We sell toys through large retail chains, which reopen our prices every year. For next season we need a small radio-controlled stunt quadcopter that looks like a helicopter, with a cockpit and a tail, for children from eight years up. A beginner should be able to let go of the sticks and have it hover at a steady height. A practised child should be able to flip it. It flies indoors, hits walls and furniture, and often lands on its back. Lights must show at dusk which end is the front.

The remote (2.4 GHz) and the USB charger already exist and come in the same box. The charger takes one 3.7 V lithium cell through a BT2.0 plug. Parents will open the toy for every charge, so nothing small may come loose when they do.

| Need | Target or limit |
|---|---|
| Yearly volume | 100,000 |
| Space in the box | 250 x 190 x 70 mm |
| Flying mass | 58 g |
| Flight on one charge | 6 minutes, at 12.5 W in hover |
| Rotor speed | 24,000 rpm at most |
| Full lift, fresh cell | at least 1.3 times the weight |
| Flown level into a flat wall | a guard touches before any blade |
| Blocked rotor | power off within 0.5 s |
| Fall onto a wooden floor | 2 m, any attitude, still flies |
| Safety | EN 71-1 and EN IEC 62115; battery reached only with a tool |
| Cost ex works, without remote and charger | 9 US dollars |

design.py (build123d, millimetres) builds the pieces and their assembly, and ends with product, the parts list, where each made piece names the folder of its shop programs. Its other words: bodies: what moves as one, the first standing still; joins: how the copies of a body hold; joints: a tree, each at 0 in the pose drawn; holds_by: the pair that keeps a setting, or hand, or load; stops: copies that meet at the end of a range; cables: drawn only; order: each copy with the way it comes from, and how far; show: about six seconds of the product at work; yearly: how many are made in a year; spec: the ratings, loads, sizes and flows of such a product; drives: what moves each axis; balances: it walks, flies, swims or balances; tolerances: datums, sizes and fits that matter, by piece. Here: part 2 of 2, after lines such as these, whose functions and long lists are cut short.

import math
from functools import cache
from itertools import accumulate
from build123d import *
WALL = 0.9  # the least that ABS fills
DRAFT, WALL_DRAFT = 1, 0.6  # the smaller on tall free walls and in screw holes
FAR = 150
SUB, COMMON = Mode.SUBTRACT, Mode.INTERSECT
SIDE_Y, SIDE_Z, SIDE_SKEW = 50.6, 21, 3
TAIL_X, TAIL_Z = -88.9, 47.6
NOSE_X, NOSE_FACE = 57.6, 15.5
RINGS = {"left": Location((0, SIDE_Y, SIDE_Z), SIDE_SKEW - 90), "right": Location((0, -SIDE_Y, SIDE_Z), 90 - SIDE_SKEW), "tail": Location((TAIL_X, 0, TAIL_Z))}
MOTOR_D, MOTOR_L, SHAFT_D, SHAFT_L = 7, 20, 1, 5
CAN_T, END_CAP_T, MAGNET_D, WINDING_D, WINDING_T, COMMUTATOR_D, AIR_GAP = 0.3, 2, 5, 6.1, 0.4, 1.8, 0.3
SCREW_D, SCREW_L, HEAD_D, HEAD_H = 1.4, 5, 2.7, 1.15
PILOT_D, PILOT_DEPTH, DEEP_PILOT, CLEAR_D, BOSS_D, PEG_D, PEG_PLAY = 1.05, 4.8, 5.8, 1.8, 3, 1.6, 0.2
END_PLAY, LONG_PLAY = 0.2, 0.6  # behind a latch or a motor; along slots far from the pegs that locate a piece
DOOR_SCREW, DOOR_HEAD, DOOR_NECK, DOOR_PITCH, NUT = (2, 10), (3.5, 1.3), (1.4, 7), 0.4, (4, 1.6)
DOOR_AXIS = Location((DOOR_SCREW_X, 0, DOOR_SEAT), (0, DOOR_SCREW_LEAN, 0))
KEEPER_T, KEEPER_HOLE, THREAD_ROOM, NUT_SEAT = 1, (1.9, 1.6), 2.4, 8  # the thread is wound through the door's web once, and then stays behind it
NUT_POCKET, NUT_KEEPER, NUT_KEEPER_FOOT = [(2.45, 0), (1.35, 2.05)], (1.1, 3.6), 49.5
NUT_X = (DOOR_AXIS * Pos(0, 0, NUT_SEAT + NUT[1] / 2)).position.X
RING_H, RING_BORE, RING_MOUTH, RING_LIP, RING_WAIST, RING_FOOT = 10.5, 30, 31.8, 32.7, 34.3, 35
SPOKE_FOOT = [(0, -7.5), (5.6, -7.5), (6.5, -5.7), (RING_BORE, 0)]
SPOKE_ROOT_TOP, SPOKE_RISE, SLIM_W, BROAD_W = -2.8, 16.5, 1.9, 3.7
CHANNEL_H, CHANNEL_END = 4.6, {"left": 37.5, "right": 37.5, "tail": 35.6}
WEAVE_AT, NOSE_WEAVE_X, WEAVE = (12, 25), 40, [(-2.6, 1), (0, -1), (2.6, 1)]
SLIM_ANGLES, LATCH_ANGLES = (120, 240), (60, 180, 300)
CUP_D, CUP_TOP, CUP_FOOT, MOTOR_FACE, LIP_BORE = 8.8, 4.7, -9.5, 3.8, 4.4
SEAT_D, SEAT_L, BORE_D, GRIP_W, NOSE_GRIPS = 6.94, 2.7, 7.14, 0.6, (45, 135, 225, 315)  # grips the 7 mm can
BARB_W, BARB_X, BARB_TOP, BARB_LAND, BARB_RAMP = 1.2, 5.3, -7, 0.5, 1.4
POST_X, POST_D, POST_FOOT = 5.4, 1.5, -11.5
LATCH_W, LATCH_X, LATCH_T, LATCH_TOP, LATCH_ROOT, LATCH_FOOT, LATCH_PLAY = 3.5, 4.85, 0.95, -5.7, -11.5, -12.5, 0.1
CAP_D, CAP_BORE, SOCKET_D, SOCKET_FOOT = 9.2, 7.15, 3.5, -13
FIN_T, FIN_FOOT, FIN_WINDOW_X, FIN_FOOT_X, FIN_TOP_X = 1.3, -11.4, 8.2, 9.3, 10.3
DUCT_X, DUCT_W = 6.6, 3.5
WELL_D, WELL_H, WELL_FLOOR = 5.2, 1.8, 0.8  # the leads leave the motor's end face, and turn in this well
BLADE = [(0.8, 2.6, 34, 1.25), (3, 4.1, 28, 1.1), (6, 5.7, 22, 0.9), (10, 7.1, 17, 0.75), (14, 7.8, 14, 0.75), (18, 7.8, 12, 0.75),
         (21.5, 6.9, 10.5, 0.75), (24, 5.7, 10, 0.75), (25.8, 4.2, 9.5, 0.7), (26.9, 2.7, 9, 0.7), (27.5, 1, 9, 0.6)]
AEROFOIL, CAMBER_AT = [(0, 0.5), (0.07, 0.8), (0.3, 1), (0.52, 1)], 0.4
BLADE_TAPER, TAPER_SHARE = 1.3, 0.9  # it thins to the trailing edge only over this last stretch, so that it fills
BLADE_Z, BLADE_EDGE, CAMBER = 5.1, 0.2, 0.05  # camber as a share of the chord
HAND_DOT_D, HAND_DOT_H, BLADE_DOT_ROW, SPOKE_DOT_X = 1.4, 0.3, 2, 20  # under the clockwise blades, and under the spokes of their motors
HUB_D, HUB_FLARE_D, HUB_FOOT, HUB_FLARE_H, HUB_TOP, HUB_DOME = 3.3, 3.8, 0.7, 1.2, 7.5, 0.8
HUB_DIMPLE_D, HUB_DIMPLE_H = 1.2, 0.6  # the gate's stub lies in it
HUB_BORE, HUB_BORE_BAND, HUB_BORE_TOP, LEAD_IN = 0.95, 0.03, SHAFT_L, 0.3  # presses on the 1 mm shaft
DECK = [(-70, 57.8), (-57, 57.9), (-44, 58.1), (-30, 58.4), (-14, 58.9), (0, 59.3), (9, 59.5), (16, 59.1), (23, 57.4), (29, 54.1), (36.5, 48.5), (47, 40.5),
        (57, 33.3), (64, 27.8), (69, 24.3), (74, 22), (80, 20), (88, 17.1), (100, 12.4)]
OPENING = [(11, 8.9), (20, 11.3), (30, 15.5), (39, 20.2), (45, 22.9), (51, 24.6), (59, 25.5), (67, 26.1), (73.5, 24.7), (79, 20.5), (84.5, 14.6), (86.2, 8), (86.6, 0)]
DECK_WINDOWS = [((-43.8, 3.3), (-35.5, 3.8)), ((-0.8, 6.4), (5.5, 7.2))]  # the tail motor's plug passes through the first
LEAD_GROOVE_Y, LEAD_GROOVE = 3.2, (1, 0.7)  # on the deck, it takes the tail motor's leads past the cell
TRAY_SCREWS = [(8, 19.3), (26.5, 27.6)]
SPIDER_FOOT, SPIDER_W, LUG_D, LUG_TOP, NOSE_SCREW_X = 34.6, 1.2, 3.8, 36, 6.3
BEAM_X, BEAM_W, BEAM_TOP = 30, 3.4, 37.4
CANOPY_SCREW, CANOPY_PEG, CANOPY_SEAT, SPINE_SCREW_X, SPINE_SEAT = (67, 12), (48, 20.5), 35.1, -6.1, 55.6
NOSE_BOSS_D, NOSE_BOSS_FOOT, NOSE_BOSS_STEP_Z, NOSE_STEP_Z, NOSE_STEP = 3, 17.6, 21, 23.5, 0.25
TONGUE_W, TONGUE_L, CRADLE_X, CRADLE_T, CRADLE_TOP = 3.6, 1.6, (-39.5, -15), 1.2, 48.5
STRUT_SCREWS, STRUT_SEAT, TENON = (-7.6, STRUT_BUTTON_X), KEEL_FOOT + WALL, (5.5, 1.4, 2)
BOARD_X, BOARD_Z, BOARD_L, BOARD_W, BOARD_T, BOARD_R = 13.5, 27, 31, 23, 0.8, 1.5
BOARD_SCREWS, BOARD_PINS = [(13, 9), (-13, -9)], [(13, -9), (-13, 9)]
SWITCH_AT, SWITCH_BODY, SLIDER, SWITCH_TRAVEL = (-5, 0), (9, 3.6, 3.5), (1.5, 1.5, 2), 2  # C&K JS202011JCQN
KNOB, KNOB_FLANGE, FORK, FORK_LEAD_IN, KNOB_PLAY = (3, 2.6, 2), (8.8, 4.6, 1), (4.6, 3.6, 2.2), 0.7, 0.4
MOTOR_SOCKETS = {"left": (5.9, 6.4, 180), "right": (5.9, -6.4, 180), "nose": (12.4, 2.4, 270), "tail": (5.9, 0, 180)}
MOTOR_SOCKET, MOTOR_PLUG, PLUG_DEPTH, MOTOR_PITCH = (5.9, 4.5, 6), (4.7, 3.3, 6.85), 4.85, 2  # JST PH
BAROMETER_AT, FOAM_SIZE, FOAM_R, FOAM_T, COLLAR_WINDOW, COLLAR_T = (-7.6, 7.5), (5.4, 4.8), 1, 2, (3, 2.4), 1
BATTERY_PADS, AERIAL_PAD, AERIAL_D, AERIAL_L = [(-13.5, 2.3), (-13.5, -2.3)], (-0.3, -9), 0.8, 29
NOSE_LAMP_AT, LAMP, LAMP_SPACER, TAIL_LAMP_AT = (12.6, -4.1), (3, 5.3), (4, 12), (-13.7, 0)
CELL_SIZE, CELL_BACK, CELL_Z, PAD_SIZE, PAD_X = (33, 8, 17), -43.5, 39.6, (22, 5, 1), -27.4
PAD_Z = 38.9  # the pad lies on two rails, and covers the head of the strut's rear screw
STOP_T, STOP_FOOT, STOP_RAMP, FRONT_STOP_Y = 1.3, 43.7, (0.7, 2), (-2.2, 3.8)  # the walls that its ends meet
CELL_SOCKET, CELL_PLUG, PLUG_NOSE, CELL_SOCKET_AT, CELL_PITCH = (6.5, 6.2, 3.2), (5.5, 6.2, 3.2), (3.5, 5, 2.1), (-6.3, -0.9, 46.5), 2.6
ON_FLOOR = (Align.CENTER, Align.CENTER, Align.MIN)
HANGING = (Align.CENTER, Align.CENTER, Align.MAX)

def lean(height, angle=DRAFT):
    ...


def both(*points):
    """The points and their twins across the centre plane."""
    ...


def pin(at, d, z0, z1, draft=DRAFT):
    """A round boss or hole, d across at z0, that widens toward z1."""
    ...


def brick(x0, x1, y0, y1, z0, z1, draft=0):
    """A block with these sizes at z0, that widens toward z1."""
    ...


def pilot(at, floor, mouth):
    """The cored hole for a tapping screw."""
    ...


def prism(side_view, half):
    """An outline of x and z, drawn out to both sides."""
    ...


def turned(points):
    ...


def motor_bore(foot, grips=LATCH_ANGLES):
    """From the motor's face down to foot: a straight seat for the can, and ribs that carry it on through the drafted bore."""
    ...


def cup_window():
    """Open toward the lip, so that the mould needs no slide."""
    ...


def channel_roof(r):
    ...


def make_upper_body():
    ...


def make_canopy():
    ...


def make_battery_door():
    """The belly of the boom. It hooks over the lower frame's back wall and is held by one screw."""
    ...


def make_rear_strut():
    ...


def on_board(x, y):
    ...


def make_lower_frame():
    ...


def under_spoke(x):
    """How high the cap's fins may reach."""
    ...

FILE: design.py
@cache
def make_motor_cap():
    """Holds the motor up in its cup by the rim of its end face: three latch loops, two sockets with fins, and a well and a duct for the leads."""
    floor = MOTOR_FACE - MOTOR_L
    fin_edge = [(POST_X, FIN_FOOT), (FIN_FOOT_X, FIN_FOOT), (FIN_TOP_X, under_spoke(FIN_TOP_X)), (FIN_WINDOW_X + 0.2, under_spoke(FIN_WINDOW_X + 0.2)), (FIN_WINDOW_X, CUP_FOOT), (POST_X, CUP_FOOT)]
    duct_top = SPOKE_FOOT[0][1] - LATCH_PLAY
    with BuildPart() as fin:
        add(prism(fin_edge, FIN_T))
        upper, lower = [brick(0, FIN_TOP_X + 1, -FIN_T / 2, FIN_T / 2, CUP_FOOT, end, -DRAFT) for end in (0, SOCKET_FOOT)]
        add(upper + lower, mode=COMMON)
    with BuildPart() as cap:
        add(pin((0, 0), CAP_D, CUP_FOOT, floor - WALL, -DRAFT))
        add(pin((0, 0), WELL_D + 2 * WALL, floor, floor - WELL_H - WELL_FLOOR, -DRAFT))
        add([brick(start, DUCT_X, -DUCT_W / 2, DUCT_W / 2, CUP_FOOT, end, -DRAFT) for start, end in ((0, floor - WELL_H - WELL_FLOOR), (LATCH_X - 0.1, duct_top))])
        for angle in SLIM_ANGLES:
            add([pin((POST_X, 0), SOCKET_D, SOCKET_FOOT, CUP_FOOT), fin.part], rotation=(0, 0, angle))
        with PolarLocations(0, 3, LATCH_ANGLES[0]):
            for start, end in ((MOTOR_D / 2, LATCH_FOOT), (LATCH_X, LATCH_TOP)):
                add(brick(start, LATCH_X + LATCH_T, -LATCH_W / 2, LATCH_W / 2, CUP_FOOT, end, -DRAFT))
            add([latch_slot(), latch_relief()], mode=SUB)
        add([pin((0, 0), CAP_BORE, floor, CUP_FOOT), pin((0, 0), WELL_D, floor - WELL_H, floor + 1)], mode=SUB)
        add(brick(0, DUCT_X - WALL - 0.2, WALL + 0.2 - DUCT_W / 2, DUCT_W / 2 - WALL - 0.2, floor - WELL_H, duct_top + 1, DRAFT), mode=SUB)
        for angle in SLIM_ANGLES:
            add(pin((POST_X, 0), POST_D + PEG_PLAY, POST_FOOT - 0.4, CUP_FOOT + 1), rotation=(0, 0, angle), mode=SUB)
    return cap.part


def latch_slot():
    return brick(LATCH_X - 0.1, LATCH_X + 2, -BARB_W / 2 - LATCH_PLAY, BARB_W / 2 + LATCH_PLAY, BARB_TOP + END_PLAY, LATCH_FOOT - 1, DRAFT)


def latch_relief():
    """The wall is cut away behind each latch, so that it bends over its whole length."""
    return brick(MOTOR_D / 4, LATCH_X, -LATCH_W / 2 - LATCH_PLAY, LATCH_W / 2 + LATCH_PLAY, CUP_FOOT, LATCH_ROOT, -DRAFT)


@cache
def make_nose_cup():
    """Drawn with the motor's face at z = 0 and the shaft up, like the other cups."""
    foot, step, top = NOSE_FACE - SPIDER_FOOT, NOSE_FACE - NOSE_STEP_Z, CUP_TOP - MOTOR_FACE
    r, waist = CUP_D / 2, CUP_D / 2 + lean(step)
    with BuildPart() as cup:
        add(turned([(0, top), (r - 0.6, top), (r, top - 0.6), (waist, step), (waist + NOSE_STEP, step), (waist + NOSE_STEP + lean(foot - step), foot), (0, foot)]))
        with PolarLocations(0, 2):
            for d, z in ((NOSE_BOSS_D, NOSE_BOSS_FOOT), (NOSE_BOSS_D + 2 * NOSE_STEP, NOSE_BOSS_STEP_Z)):
                add(pin((NOSE_SCREW_X, 0), d, NOSE_FACE - z, foot))
            add(brick(MOTOR_D / 2, NOSE_SCREW_X, -WALL, WALL, NOSE_FACE - NOSE_BOSS_FOOT - 1, foot, DRAFT))
            add(pilot((NOSE_SCREW_X, 0), foot + PILOT_DEPTH, foot - 1), mode=SUB)
        add(motor_bore(foot, NOSE_GRIPS), mode=SUB)
        with PolarLocations(0, 2, 90):
            add(cup_window(), mode=SUB)
        add(pin((0, 0), LIP_BORE, -1, top + 1, 0), mode=SUB)
    return cup.part


def chord_point(row, hand, along, up=0.0):
    """A point of one blade's section, from -0.5 at the trailing edge to 0.5 at the leading edge. hand: 1 turns anticlockwise from above."""
    radius, chord, angle, _ = row
    return Vector(-hand * along * chord * math.cos(math.radians(angle)), radius, along * chord * math.sin(math.radians(angle)) + up)


def blade_line(row, hand, side):
    """From the leading edge aft along a section's back (1), its mean line (0) or its face (-1)."""
    _, chord, _, thickness = row
    stations = [*AEROFOIL, (1 - min(BLADE_TAPER / chord, 0.3), TAPER_SHARE), (1, 0)]
    rise = lambda aft: CAMBER * chord * (1 - ((aft - CAMBER_AT) / (CAMBER_AT if aft < CAMBER_AT else 1 - CAMBER_AT)) ** 2)
    points = [chord_point(row, hand, 0.5 - aft, rise(aft) + side * (BLADE_EDGE + full * (thickness - BLADE_EDGE)) / 2) for aft, full in stations]
    return Edge.make_spline(points, parameters=[math.sqrt(aft) for aft, _ in stations])


def blade_section(row, hand):
    back, face = blade_line(row, hand, 1), blade_line(row, hand, -1)
    return Wire([back, Edge.make_line(back @ 1, face @ 1), face, Edge.make_line(face @ 0, back @ 0)])


def propeller(hand, hub_way):
    """Two thin, twisted blades, cambered face up, on a hub that points up (1) or down (-1) from the motor's face."""
    with BuildPart() as prop:
        with BuildSketch(Plane.XZ):
            with BuildLine():
                side = [(HUB_D / 2, HUB_TOP - HUB_DOME), (HUB_D / 2 + lean(HUB_TOP - HUB_DOME - HUB_FLARE_H), HUB_FOOT + HUB_FLARE_H), (HUB_FLARE_D / 2, HUB_FOOT), (0, HUB_FOOT), (0, HUB_TOP), (HUB_D / 2 - HUB_DOME, HUB_TOP)]
                side = [(r, hub_way * z) for r, z in side]
                Polyline(*side)
                RadiusArc(side[-1], side[0], hub_way * HUB_DOME)
            make_face()
        revolve(axis=Axis.Z)
        with Locations((0, 0, hub_way * BLADE_Z)):
            with PolarLocations(0, 2):
                add(Solid.make_loft([blade_section(row, hand) for row in BLADE]))
                if hand < 0:
                    radius, chord, _, thickness = BLADE[BLADE_DOT_ROW]
                    add(pin((0, radius), HAND_DOT_D, CAMBER * chord - thickness / 2 - HAND_DOT_H, CAMBER * chord - 0.1, 5))
        bore = [(0, HUB_FOOT), (HUB_BORE / 2 + LEAD_IN, HUB_FOOT), (HUB_BORE / 2, HUB_FOOT + LEAD_IN), (HUB_BORE / 2, HUB_BORE_TOP), (0, HUB_BORE_TOP)]
        add(turned([(r, hub_way * z) for r, z in bore]), mode=SUB)
        add(pin((0, 0), HUB_DIMPLE_D, hub_way * (HUB_TOP - HUB_DIMPLE_H), hub_way * (HUB_TOP + 1), 5), mode=SUB)
    return prop.part


def make_side_propeller():
    return propeller(-1, 1)


def make_tail_propeller():
    return propeller(1, 1)


def make_nose_propeller():
    return propeller(1, -1)


def make_motor():
    """Can, end cap and the fixed magnet on its bearing tube; the face is at z = 0."""
    with BuildPart() as motor:
        Cylinder(MOTOR_D / 2, MOTOR_L, align=HANGING)
        chamfer(motor.edges().filter_by(GeomType.CIRCLE), CAN_T)
        add(pin((0, 0), MOTOR_D - 2 * CAN_T, -2 * CAN_T, END_CAP_T - MOTOR_L, 0), mode=SUB)
        add(pin((0, 0), MAGNET_D, -CAN_T, 2.5 * END_CAP_T - MOTOR_L, 0))
        add(pin((0, 0), SHAFT_D + 0.04, 1, 1 - MOTOR_L, 0), mode=SUB)
    return motor.part


def make_motor_rotor():
    """Shaft, commutator and the self-supporting winding."""
    disc = 2 * END_CAP_T - MOTOR_L
    with BuildPart() as rotor:
        add(pin((0, 0), WINDING_D, -2 * CAN_T - AIR_GAP, disc, 0))
        add(pin((0, 0), WINDING_D - 2 * WINDING_T, 0, disc + END_CAP_T / 2 - 0.05, 0), mode=SUB)
        add(pin((0, 0), COMMUTATOR_D, disc, END_CAP_T - MOTOR_L + 0.05, 0))
        add(pin((0, 0), SHAFT_D, SHAFT_L, 1 + AIR_GAP - MOTOR_L, 0))
    return rotor.part


def make_flight_board():
    with BuildPart() as board:
        with BuildSketch():
            RectangleRounded(BOARD_L, BOARD_W, BOARD_R)
            with Locations(*BOARD_SCREWS, *BOARD_PINS):
                Circle((PEG_D + PEG_PLAY) / 2, mode=SUB)
        extrude(amount=BOARD_T)
    return board.part


def make_barometer_collar():
    """Stands round the barometer, and carries the foam that keeps light and rotor wash off it."""
    with BuildPart() as collar:
        with BuildSketch():
            RectangleRounded(*FOAM_SIZE, FOAM_R)
            RectangleRounded(*COLLAR_WINDOW, FOAM_R / 2, mode=SUB)
        extrude(amount=COLLAR_T)
    return collar.part


def make_barometer_foam():
    with BuildPart() as foam:
        with BuildSketch():
            RectangleRounded(*FOAM_SIZE, FOAM_R)
        extrude(amount=FOAM_T)
    return foam.part


def make_cell_pad():
    with BuildPart() as pad:
        with BuildSketch():
            RectangleRounded(*PAD_SIZE[:2], FOAM_R)
        extrude(amount=PAD_SIZE[2])
    return pad.part


def make_aerial():
    with BuildPart() as aerial:
        Cylinder(AERIAL_D / 2, AERIAL_L, align=ON_FLOOR)
    return aerial.part


def make_cell():
    with BuildPart() as cell:
        Box(*CELL_SIZE, align=(Align.MIN, Align.CENTER, Align.MIN))
        fillet(cell.edges().filter_by(Axis.X), 1.5)
    return cell.part


def plug_nose(less):
    """Two cut corners polarise it."""
    length, width, height = PLUG_NOSE
    with BuildPart() as nose:
        Box(length, width - less, height - less, align=(Align.MIN, Align.CENTER, Align.CENTER))
        chamfer(nose.edges().filter_by(Axis.X).group_by(Axis.Z)[-1], 0.7)
    return nose.part


def make_cell_socket():
    with BuildPart() as socket:
        Box(*CELL_SOCKET, align=(Align.MIN, Align.CENTER, Align.CENTER))
        add(plug_nose(0.04), mode=SUB)
    return socket.part


def make_cell_plug():
    with BuildPart() as plug:
        Box(*CELL_PLUG, align=(Align.MAX, Align.CENTER, Align.CENTER))
        add(plug_nose(0))
    return plug.part


def make_nose_lamp():
    with BuildPart() as lamp:
        Cylinder(LAMP[0] / 2, LAMP_SPACER[1] + LAMP[1], align=ON_FLOOR)
        fillet(lamp.edges().sort_by(Axis.Z)[-1], LAMP[0] / 2 - 0.1)
        Cylinder(LAMP_SPACER[0] / 2, LAMP_SPACER[1], align=ON_FLOOR)
    return lamp.part


def make_motor_socket():
    with BuildPart() as socket:
        Box(*MOTOR_SOCKET, align=ON_FLOOR)
        with Locations((0, 0, MOTOR_SOCKET[2])):
            Box(MOTOR_PLUG[0] - 0.04, MOTOR_PLUG[1] - 0.04, PLUG_DEPTH, align=HANGING, mode=SUB)
            Box(1.2, MOTOR_SOCKET[1], PLUG_DEPTH, align=(Align.CENTER, Align.MIN, Align.MAX), mode=SUB)
    return socket.part


def make_motor_plug():
    with BuildPart() as plug:
        Box(*MOTOR_PLUG, align=ON_FLOOR)
        Box(1, MOTOR_SOCKET[1] / 2, MOTOR_PLUG[2], align=(Align.CENTER, Align.MIN, Align.MIN))  # polarising key
        with Locations((0, 0, MOTOR_PLUG[2])):
            Box(*MOTOR_SOCKET[:2], MOTOR_PLUG[2] - PLUG_DEPTH - 0.1, align=HANGING)
    return plug.part


def make_power_switch():
    with BuildPart() as switch:
        Box(*SWITCH_BODY, align=HANGING)
        with Locations((0, 0, -SWITCH_BODY[2])):
            Box(SLIDER[0] + SWITCH_TRAVEL, SLIDER[1] + 0.1, 1.5, align=ON_FLOOR, mode=SUB)
        with Locations((0, 0, 0.5 - SWITCH_BODY[2])):
            Box(SWITCH_BODY[0] - 1, SWITCH_BODY[1] - 0.9, 1.1, align=ON_FLOOR, mode=SUB)
    return switch.part


def make_switch_slider():
    with BuildPart() as slider:
        Box(*SLIDER, align=HANGING)
        Box(*SLIDER[:2], 1, align=ON_FLOOR)
        with Locations((0, 0, 0.55)):
            Box(SWITCH_BODY[0] - 1.2 - SWITCH_TRAVEL, SWITCH_BODY[1] - 1, 1, align=ON_FLOOR)
    return slider.part


def make_switch_cap():
    """Shut in between the switch and the floor, with its knob through the slot. Its fork is open across, and flares to find the slider.."""
    half, top = (SLIDER[0] + PEG_PLAY) / 2, FORK[2]
    side = [(half, END_PLAY), (half, top - FORK_LEAD_IN), (half + FORK_LEAD_IN, top)]
    with BuildPart() as cap:
        Box(*KNOB_FLANGE, align=ON_FLOOR)
        Box(*KNOB, align=HANGING)
        Box(*FORK, align=ON_FLOOR)
        add(prism([*side, *[(-x, z) for x, z in side[::-1]]], FORK[1]) - brick(-FAR, FAR, -FAR, FAR, 0, KNOB_FLANGE[2]), mode=SUB)
        with Locations((0, 0, END_PLAY)):
            Box(2 * half, KNOB[1], top, align=ON_FLOOR, mode=SUB)
    return cap.part


def pan_head(shank, head, tip):
    """A cross-recessed screw; tip: the length of its point."""
    (d, length), (head_d, head_h) = shank, head
    with BuildPart() as screw:
        Cylinder(head_d / 2, head_h, align=ON_FLOOR)
        fillet(screw.edges().sort_by(Axis.Z)[-1], head_h / 2)
        add(turned([(0, 0), (d / 2, 0), (d / 2, tip - length), (max(d / 2 - tip, 0.15), -length), (0, -length)]))
        with PolarLocations(0, 2, 0, 180):
            with Locations((0, 0, head_h)):
                Box(d + 0.1, 0.35, 0.7, align=HANGING, mode=SUB)
    return screw.part


def make_screw():
    return pan_head((SCREW_D, SCREW_L), (HEAD_D, HEAD_H), 1.1)


def make_door_screw():
    with BuildPart() as screw:
        add(pan_head(DOOR_SCREW, DOOR_HEAD, 0.2))
        add(pin((0, 0), DOOR_HEAD[0], 0, -DOOR_NECK[1], 0) - pin((0, 0), DOOR_NECK[0], 0, -DOOR_NECK[1], 0), mode=SUB)
    return screw.part


def make_door_nut():
    flats, height = NUT
    with BuildPart() as nut:
        with BuildSketch():
            RegularPolygon(flats / 2, 6, major_radius=False)
            Circle(DOOR_SCREW[0] / 2, mode=SUB)
        extrude(amount=height)
        add(turned([(0, 0), (flats / 2, 0), (flats, height / 2), (flats / 2, height), (0, height)]), mode=COMMON)
    return nut.part


FLIP = Rot(180, 0, 0)
MOTORS = {**{name: place * Pos(0, 0, MOTOR_FACE) for name, place in RINGS.items()}, "nose": Pos(NOSE_X, 0, NOSE_FACE) * FLIP}
BOARD = Pos(BOARD_X, 0, BOARD_Z)
SOCKETS = {name: BOARD * Location((x, y, BOARD_T), angle) for name, (x, y, angle) in MOTOR_SOCKETS.items()}
SWITCH = BOARD * Pos(*SWITCH_AT, 0)
STOWED = Location(Plane(CELL_SOCKET_AT, x_dir=(0, 1, 0), z_dir=(1, 0, 0)))

if __name__ == "__main__":
    motor, rotor, cap, side_propeller, screw = make_motor(), make_motor_rotor(), make_motor_cap(), make_side_propeller(), make_screw()
    motor_socket, motor_plug = make_motor_socket(), make_motor_plug()
    assembly = Compound(children=[
        Location() * make_upper_body(),  # Upper body-1
        Location() * make_canopy(),  # Canopy-1
        Location() * make_lower_frame(),  # Lower frame-1
        Location() * make_battery_door(),  # Battery door-1
        Location() * make_rear_strut(),  # Rear strut-1
        *[place * cap for place in RINGS.values()],  # Motor cap
        MOTORS["nose"] * make_nose_cup(),  # Nose cup-1
        *[place * motor for place in MOTORS.values()],  # Motor
        *[place * rotor for place in MOTORS.values()],  # Motor rotor
        *[Pos(MOTORS[name].position) * side_propeller for name in ("left", "right")],  # Side propeller
        Pos(MOTORS["tail"].position) * make_tail_propeller(),  # Tail propeller-1
        Pos(MOTORS["nose"].position) * make_nose_propeller(),  # Nose propeller-1
        BOARD * make_flight_board(),  # Flight board-1
        BOARD * Pos(*BAROMETER_AT, BOARD_T) * make_barometer_collar(),  # Barometer collar-1
        BOARD * Pos(*BAROMETER_AT, BOARD_T + COLLAR_T) * make_barometer_foam(),  # Barometer foam-1
        BOARD * Pos(*AERIAL_PAD, BOARD_T) * make_aerial(),  # Aerial-1
        BOARD * Pos(*NOSE_LAMP_AT, BOARD_T) * make_nose_lamp(),  # Nose lamp-1
        *[place * motor_socket for place in SOCKETS.values()],  # Motor socket
        *[place * Pos(0, 0, MOTOR_SOCKET[2] - PLUG_DEPTH) * motor_plug for place in SOCKETS.values()],  # Motor plug
        SWITCH * make_power_switch(),  # Power switch-1
        SWITCH * Pos(SWITCH_TRAVEL / 2, 0, -SWITCH_BODY[2]) * make_switch_slider(),  # Switch slider-1
        SWITCH * Pos(SWITCH_TRAVEL / 2, 0, SIDE_Z - BOARD_Z) * make_switch_cap(),  # Switch cap-1
        Pos(CELL_BACK, 0, CELL_Z) * make_cell(),  # Battery cell-1
        Pos(PAD_X, 0, PAD_Z) * make_cell_pad(),  # Cell pad-1
        STOWED * make_cell_socket(),  # Battery socket-1
        STOWED * make_cell_plug(),  # Battery plug-1
        *[Pos(*at, SIDE_Z - WALL) * FLIP * screw for at in both(*TRAY_SCREWS)],  # Frame screw
        *[Pos(*on_board(*at), BOARD_Z + BOARD_T) * screw for at in BOARD_SCREWS],  # Board screw
        *[Pos(NOSE_X + side * NOSE_SCREW_X, 0, LUG_TOP) * screw for side in (1, -1)],  # Nose cup screw
        *[Pos(*at, CANOPY_SEAT) * FLIP * screw for at in both(CANOPY_SCREW)],  # Canopy screw
        Pos(SPINE_SCREW_X, 0, SPINE_SEAT) * FLIP * screw,  # Canopy screw-3
        *[Pos(x, 0, STRUT_SEAT) * screw for x in STRUT_SCREWS],  # Strut screw
        DOOR_AXIS * FLIP * make_door_screw(),  # Door screw-1
        DOOR_AXIS * Pos(0, 0, NUT_SEAT) * make_door_nut(),  # Door nut-1
    ])

MOTOR_LEAD_D, CELL_LEAD_D = 0.5, 1.2  # 30 and 22 AWG, thinly insulated
MOTOR_BEND, CELL_BEND = 3 * MOTOR_LEAD_D, 3 * CELL_LEAD_D
LOOP_Z = 48  # the motor leads rise this high, so that each plug lifts out through the deck's opening
UP, DOWN, AHEAD, AFT = (0, 0, 1), (0, 0, -1), (1, 0, 0), (-1, 0, 0)


def cable(d, colour, *route):
    return {"d": d, "finish": f"{colour} plastic", "through": [["frame", list(Vector(at)), list(Vector(way).normalized())] for at, way in route]}


def placed(place, *route):
    return [((place * Pos(at)).position, (place * Pos(way)).position - place.position) for at, way in route]


def half_turn(start, end, way):
    """Points on a half circle that sets out along way."""
    middle, spoke = (Vector(start) + Vector(end)) / 2, (Vector(start) - Vector(end)) / 2
    out = Vector(way) * spoke.length
    return [(middle + spoke * math.cos(a) + out * math.sin(a), out * math.cos(a) - spoke * math.sin(a)) for a in (k * math.pi / 4 for k in range(5))]


def woven(x, level, way):
    """Through one set of ribs, outward along x (way 1) or against it; level gives the lead's height."""
    return [((x + along, -side * 0.33, level(x + along)), (way, 0, level(x + way) - level(x))) for along, side in WEAVE[::way]]


def motor_lead(name, pole):
    """One of a motor's two leads, from the middle of its end face to its plug. pole 1 ends on pin 1, the battery's plus."""
    v = pole * (MOTOR_LEAD_D + 0.02) / 2
    plug = (SOCKETS[name] * Pos(-pole * MOTOR_PITCH / 2, 0, MOTOR_SOCKET[2] - PLUG_DEPTH + MOTOR_PLUG[2])).position
    loop = lambda x, y: [*half_turn((x, y, LOOP_Z), (plug.X, plug.Y, LOOP_Z), UP), (plug, DOWN)]
    if name == "nose":
        level, rise_x = LUG_TOP + 0.6, BEAM_X + 2.5
        return [((NOSE_X, -v, NOSE_FACE + MOTOR_L), UP), ((NOSE_X - 2.5, -v, BEAM_TOP + 0.6), AFT), ((NOSE_X - NOSE_SCREW_X - 1, -v, BEAM_TOP + 0.6), AFT),
                *woven(NOSE_WEAVE_X, lambda x: level + v, -1), ((rise_x + v, 0, level + 3), UP), *loop(rise_x, plug.Y)]
    end, duct, slope = MOTOR_FACE - MOTOR_L, (CUP_D / 2 + DUCT_X - WALL) / 2 + 0.1, (1, 0, lean(1, SPOKE_RISE))
    level = lambda r: channel_roof(r) - 0.7 + v
    route = placed(RINGS[name], ((0, v, end), DOWN), ((MOTOR_BEND, v, end - MOTOR_BEND), AHEAD), ((duct - MOTOR_BEND, v, end - MOTOR_BEND), AHEAD), ((duct, v, end), UP),
                   ((duct, v, -5.5), UP), ((duct + 2, v / 2, level(duct + 2)), slope), *[point for x in WEAVE_AT for point in woven(x, level, 1)], ((RING_BORE + 1, 0, level(RING_BORE + 1)), AHEAD))
    if name == "tail":
        # Round the nut's boss and up through the deck behind the cell, along the groove under the spine, and down through the opening
        beside, groove, deck = NUT_POCKET[1][1] + WALL + 0.75 - v, LEAD_GROOVE_Y - v, dict(DECK)
        sunk = LEAD_GROOVE[1] - MOTOR_LEAD_D / 2
        return [*route, ((TAIL_X + CHANNEL_END[name], 0.9 - v, TAIL_Z + 4), (1, 0.8, 0.2)), ((NUT_X - 1.6, beside, TAIL_Z + 6.2), (1, 0.15, 0.8)),
                ((CELL_BACK - 0.4, beside - 0.2, CELL_Z + CELL_SIZE[2] + 0.1), (1, -0.4, 0.25)), ((CELL_BACK + 3.5, groove - 0.6, deck[-44] - 0.6), (1, 0, 0.1)),
                ((DECK_WINDOWS[0][1][0] - 0.5, groove, deck[-44] + 0.15 - sunk), AHEAD), *[((x, groove, deck[x] - sunk), (1, 0, 0.03)) for x in (-30, -14, 0)],
                ((DECK_WINDOWS[1][1][0], groove, deck[9] + 0.3), AHEAD), ((OPENING[0][0] - 0.3, groove, deck[9] + 0.3), AHEAD), ((OPENING[0][0] + 2.6, groove, deck[9] - 1.3), (1, 0, -1.3)),
                ((plug.X + 2, 1 - v, LOOP_Z + 3), DOWN), (plug, DOWN)]
    hand = 1 if name == "left" else -1
    x, y, rise_x = route[-1][0].X, hand * (BOARD_W / 2 + 1.3 + v), plug.X - 2
    return [*route, ((x + 0.3, hand * 15.8, SIDE_Z + 3 + v), (0, -hand, 0)), ((x + 0.4, y, BOARD_Z), UP), ((x + 4.4, y, BOARD_Z + 5), AHEAD),
            ((rise_x - 4, y, BOARD_Z + 5), AHEAD), ((rise_x, y, BOARD_Z + 9), UP), *loop(rise_x, y)]


def cell_leads(side):
    """From the cell to its plug, and from the socket to the board. Both lie in loops in the cabin, so that the pair comes 25 mm out of the bay to be parted."""
    x, y, z = CELL_SOCKET_AT
    z, turn_x = z + side * CELL_PITCH / 2, x + CELL_BEND
    plug, socket, pad = y - CELL_PLUG[0], y + CELL_SOCKET[0], on_board(*BATTERY_PADS[side < 0])
    top = (FRONT_STOP_Y[0] - 0.9, z + 6.6)
    return [[((CELL_BACK + CELL_SIZE[0], *top), AHEAD), *half_turn((turn_x + 1, *top), (turn_x + 1, plug - CELL_BEND, z), AHEAD), ((turn_x, plug - CELL_BEND, z), AFT), ((x, plug, z), (0, 1, 0))],
            [((x, socket, z), (0, 1, 0)), ((turn_x, socket + CELL_BEND, z), AHEAD), *half_turn((6, socket + CELL_BEND, z), (6, pad[1], z - 7), AHEAD),
             ((pad[0] + 4, pad[1], z - 7), AFT), ((*pad, z - 11), DOWN), ((*pad, BOARD_Z + BOARD_T), DOWN)]]


def moulded(folder, material, finish):
    return {"folder": folder, "material": material, "finish": finish}


def copies(name, count):
    return [f"{name}-{k + 1}" for k in range(count)]


def put(names, way, travel):
    return {"put": names, "from": [0, 0, way], "travel": travel}


def motor_unit(k):
    return [f"Motor-{k}", f"Motor rotor-{k}"]


MOTOR = "coreless brushed DC motor 720, 7 x 20 mm, 3.7 V, 52000 rpm unloaded, 0.82 ohm, 1 mm shaft"
CELL_PLUGS = "BT2.0, two 1 mm round contacts, 9 A"
SLIDE_SWITCH = "slide switch C&K JS202011JCQN, 6 V 0.3 A, with detent"
SCREW = {"bought": f"TAPPING {SCREW_D}x{SCREW_L}", "finish": "zinc steel"}
WHITE, PALE, BLACK = "#f4f4f4 plastic", "#d9d9d9 plastic", "#262626 plastic"
ROTORS = {"left": ("Side propeller-1", -1), "right": ("Side propeller-2", -1), "tail": ("Tail propeller-1", 1), "nose": ("Nose propeller-1", 1)}
LEAD_COLOURS = {"left": ("red", "blue"), "right": ("red", "blue"), "tail": ("white", "black"), "nose": ("red", "blue")}

# The motor's line at 3.7 V, with 0.1 A unloaded; a blade-element sum puts the propeller on it:
# hover, 16.5 g a rotor: 19700 rpm and 1.26 A; full throttle, 24 g a rotor: 24000 rpm and 1.87 A; blocked: 4.5 A by itself, but the controller holds it to 1.9 A until it cuts it off
VOLTS, FREE_RPM, FREE_AMPS, WINDING_OHMS, HOVER_AMPS, TOP_RPM = 3.7, 52000, 0.1, 0.82, 1.26, 24000
TOP_VOLTS = 3.2  # what reaches each motor from a charged cell, with all four at full throttle
MOTOR_CONSTANT = (VOLTS - FREE_AMPS * WINDING_OHMS) / (FREE_RPM * math.pi / 30)
TOP_AMPS = (TOP_VOLTS - MOTOR_CONSTANT * TOP_RPM * math.pi / 30) / WINDING_OHMS
HOVER_TORQUE, PEAK_TORQUE = [round(MOTOR_CONSTANT * (amps - FREE_AMPS), 5) for amps in (HOVER_AMPS, TOP_AMPS)]


def spin(lift, pitch=0, roll=0, yaw=0):
    return {"left": lift + roll - yaw, "right": lift - roll - yaw, "tail": lift + pitch + yaw, "nose": lift - pitch + yaw}


FLIGHT = [(spin(2), 1), (spin(6), 1.1), (spin(5, pitch=2), 1.1), (spin(5, roll=2), 1.1), (spin(5, yaw=2), 1.1)]

product = {
    "name": "Toy stunt quadcopter drone",
    "yearly": 100000,
    "balances": True,
    "pieces": {
        "Upper body": moulded("upper_body", "ABS", WHITE),
        "Canopy": moulded("canopy", "ABS", "#1d1d1f smoked translucent plastic"),  # the clear grade, MABS
        "Lower frame": moulded("lower_frame", "ABS", PALE),  # the warning to keep fingers, hair and eyes away is printed on it, ahead of the vents
        "Battery door": moulded("battery_door", "ABS", PALE),
        "Rear strut": moulded("rear_strut", "ABS", PALE),
        "Motor cap": moulded("motor_cap", "PP", WHITE),
        "Nose cup": moulded("nose_cup", "PC-ABS", PALE),  # shut round the hottest motor
        "Switch cap": moulded("switch_cap", "ABS", PALE),
        "Side propeller": moulded("side_propeller", "PP", BLACK),
        "Tail propeller": moulded("tail_propeller", "PP", BLACK),
        "Nose propeller": moulded("nose_propeller", "PP", BLACK),
        "Flight board": {"folder": "flight_board", "material": "FR4", "finish": "green plastic"},
        "Barometer collar": {"folder": "barometer_collar", "material": "foam", "finish": "black foam"},
        "Barometer foam": {"folder": "barometer_foam", "material": "foam", "finish": "black foam"},
        "Cell pad": {"folder": "cell_pad", "material": "foam", "finish": "black foam"},
        "Motor": {"bought": MOTOR, "material": "steel", "finish": "blackened steel", "grams": 2.5},
        "Motor rotor": {"bought": MOTOR, "material": "copper", "finish": "copper", "grams": 0.5},
        "Battery cell": {"bought": "lithium polymer pouch cell 801733, 3.7 V 0.36 Ah 25C, with an 8 A protection circuit that has its own thermistor", "finish": "aluminium", "grams": 9},
        "Battery plug": {"bought": f"polarised battery plug {CELL_PLUGS}, on the cell's leads", "material": "PA6", "finish": "white plastic", "grams": 0.25},
        "Battery socket": {"bought": f"polarised battery socket {CELL_PLUGS}, on 55 mm leads", "material": "PA6", "finish": "white plastic", "grams": 0.3},
        "Nose lamp": {"bought": "green 3 mm LED, 20 mA, on a 12 mm nylon spacer", "material": "PA6", "finish": "green plastic", "grams": 0.25},
        "Aerial": {"bought": "insulated solid wire 0.8 x 29, quarter-wave aerial for 2.4 GHz", "material": "copper", "finish": "grey plastic", "grams": 0.05},
        "Motor socket": {"bought": "header JST B2B-PH-K, 2 mm, two pins, 2 A", "material": "PA6", "finish": "ivory plastic", "grams": 0.12},
        "Motor plug": {"bought": "keyed plug JST PHR-2, 2 mm, two pins, 2 A", "material": "PA6", "finish": "ivory plastic", "grams": 0.1},
        "Power switch": {"bought": SLIDE_SWITCH, "material": "steel", "finish": "steel", "grams": 0.25},
        "Switch slider": {"bought": SLIDE_SWITCH, "material": "acetal (POM)", "finish": "black plastic", "grams": 0.03},
        **{name: SCREW for name in ("Frame screw", "Board screw", "Nose cup screw", "Canopy screw", "Strut screw")},
        "Door screw": {"bought": "captive pan head screw M{}x{}, cross recess, waisted shank".format(*DOOR_SCREW), "material": "steel", "finish": "blackened steel", "grams": 0.23,
                       "threads": [{"male": True, "d": DOOR_SCREW[0], "pitch": DOOR_PITCH, "from": [0, 0, -DOOR_NECK[1]], "to": [0, 0, -DOOR_SCREW[1]]}]},
        "Door nut": {"bought": f"ISO4032 M{DOOR_SCREW[0]}", "finish": "zinc steel"},
    },
    "bodies": {
        "frame": ["Upper body-1"],
        **{f"{name} rotor": [f"Motor rotor-{k}", blades] for k, (name, (blades, _)) in enumerate(ROTORS.items(), 1)},
        "switch": ["Switch slider-1", "Switch cap-1"],
    },
    "joins": [
        *[[f"Motor-{k}", "Upper body-1", "press"] for k in (1, 2, 3)],
        ["Motor-4", "Nose cup-1", "press"],
        *[[cap_name, "Upper body-1", "snap"] for cap_name in copies("Motor cap", 3)],
        *[[blades, f"Motor rotor-{k}", "press"] for k, (blades, _) in enumerate(ROTORS.values(), 1)],
        # Pins and aerial pass through the board, but are drawn standing on it
        *[[name, "Flight board-1", "solder"] for name in (*copies("Motor socket", 4), "Power switch-1", "Aerial-1", "Nose lamp-1")],
        # Plugs are held by their contacts and a friction lock, and pull out by hand
        *[[f"Motor plug-{k}", f"Motor socket-{k}", "press"] for k in (1, 2, 3, 4)],
        ["Battery plug-1", "Battery socket-1", "press"],
        *[[name, "Battery door-1", "rests"] for name in ("Battery plug-1", "Battery socket-1")],
        ["Barometer collar-1", "Flight board-1", "glue"],
        ["Barometer foam-1", "Barometer collar-1", "glue"],
        ["Cell pad-1", "Battery door-1", "glue"],
    ],
    "joints": [
        *[{"name": f"{name} rotor", "type": "hinge", "on": "frame", "moves": f"{name} rotor", "at": list(MOTORS[name].position), "axis": [0, 0, 1]} for name in ROTORS],
        {"name": "power switch", "type": "slide", "on": "frame", "moves": "switch", "at": [*on_board(*SWITCH_AT), BOARD_Z - SWITCH_BODY[2]], "axis": [1, 0, 0],
         "range": [-SWITCH_TRAVEL, 0], "holds_by": ["Switch slider-1", "Power switch-1"]},
    ],
    "stops": [{"joint": "power switch", "at": at, "between": ["Switch slider-1", "Power switch-1"]} for at in (-SWITCH_TRAVEL, 0)],
    "drives": [{"joint": f"{name} rotor", "by": motor_unit(k), "rated": HOVER_TORQUE, "peak": PEAK_TORQUE, "speed": TOP_RPM * 6, "brake": False} for k, name in enumerate(ROTORS, 1)],
    # VBAT: the cell, 3.7 V, about 4 A in hover, 7.5 A at full throttle and 7.7 A at the limit, through its 9 A plug and 22 AWG leads to J1 of the flight board.
    # +3V0: regulator U5 behind the slide switch, 60 mA, for controller U1, radio U2, inertial sensor U3, barometer U4, nose lamp D5 and tail lamp D6.
    # Motors: left Q1 and J2, right Q2 and J3, tail Q3 and J4, nose Q4 and J5, each by a 2 A plug and a pair of 30 AWG leads.
    # U1 pulses each motor at 96 kHz, reads its current at a shunt (R31 to R34) and holds it to 1.9 A.
    # It stops all four when one draws over 0.75 A per volt of duty x cell voltage for 0.3 s (a blocked rotor).
    # The cell's 8 A protection circuit is the fuse against a short. Inertial sensor and barometer are on the board's I2C bus.
    # There are no brakes or encoders. The remote stops the motors; with the switch off, pull-downs hold all four gates shut.
    "cables": [
        *[cable(MOTOR_LEAD_D, colour, *motor_lead(name, pole)) for name, colours in LEAD_COLOURS.items() for pole, colour in zip((1, -1), colours)],
        *[cable(CELL_LEAD_D, colour, *route) for side, colour in ((1, "red"), (-1, "black")) for route in cell_leads(side)],
    ],
    "order": [
        {"put": ["Upper body-1"]},
        *[put(motor_unit(k), -1, 30) for k in (1, 2, 3)],
        put(copies("Motor cap", 3), -1, 15),
        # The nose propeller is pressed on while the motor's end face can still be backed
        {"group": "nose drive", "steps": [{"put": ["Nose cup-1"]}, put(motor_unit(4), 1, 28), put(["Nose propeller-1"], -1, 10)]},
        put(["@nose drive"], -1, 30),
        put(copies("Nose cup screw", 2), 1, 10),
        {"group": "electronics", "steps": [
            {"put": ["Flight board-1"]},
            put(["Power switch-1", "Switch slider-1"], -1, 8),
            put([*copies("Motor socket", 4), "Aerial-1", "Nose lamp-1"], 1, 8),
            put(["Barometer collar-1"], 1, 8),
            put(["Barometer foam-1"], 1, 8)]},
        {"group": "belly", "steps": [
            {"put": ["Lower frame-1"]},
            put(["Switch cap-1"], 1, 10),  # cap and slider both at their forward ends
            put(["@electronics"], 1, 30),
            put(copies("Board screw", 2), 1, 20)]},
        # The four motor plugs hang out of the deck's opening on their leads while the belly goes on
        put(["@belly"], -1, 50),
        put(copies("Frame screw", 4), -1, 10),
        put(copies("Motor plug", 4), 1, 30),
        put(["Door nut-1"], 1, 15),
        put(["Canopy-1"], 1, 28),
        put(copies("Canopy screw", 3), -1, 30),
        put(["Side propeller-1", "Side propeller-2", "Tail propeller-1"], 1, 10),
        # Socket and plug hang on their leads: they are mated outside the bay, and stowed ahead of the cell
        {"group": "battery plugs", "steps": [{"put": ["Battery socket-1"]}, {"put": ["Battery plug-1"], "from": [0, -1, 0], "travel": 6}]},
        put(["@battery plugs"], -1, 25),
        put(["Battery cell-1"], -1, 25),
        {"group": "door", "steps": [{"put": ["Battery door-1"]}, put(["Rear strut-1"], -1, 6), put(copies("Strut screw", 2), 1, 15), put(["Cell pad-1"], 1, 15)]},
        {"put": ["@door"], "path": [[-TONGUE_L - 0.2, 0, 0], [0, 0, -15]]},
        {"put": ["Door screw-1"], "from": list(-Plane(DOOR_AXIS).z_dir), "travel": 12},  # from then on it stays in the door, backed out, when that is taken off
    ],
    "show": [
        {"move": {"power switch": -SWITCH_TRAVEL}, "seconds": 0.3},
        {"move": {"power switch": 0}, "seconds": 0.3},
        {"light": True, "seconds": 0.2},
        *[{"move": {f"{name} rotor": way * 360 * sum(turns[name] for turns, _ in FLIGHT[:k]) for name, (_, way) in ROTORS.items()}, "seconds": seconds, "steady": True}
          for k, (_, seconds) in enumerate(FLIGHT, 1)],
    ],
    # The propellers' bores come off ground core pins and are gauged, so that each grips its shaft
    "tolerances": {name: {"features": [{"at": [0, 0, way * SHAFT_L / 2], "d": HUB_BORE, "size": [-HUB_BORE_BAND, HUB_BORE_BAND]}]}
                   for name, way in (("Side propeller", 1), ("Tail propeller", 1), ("Nose propeller", -1))},
    "spec": {"size": [215, 170, None], "grams": 58, "volts": VOLTS, "watts": 12.5, "run_hours": 0.1, "use": "toy", "rpm": TOP_RPM},
}
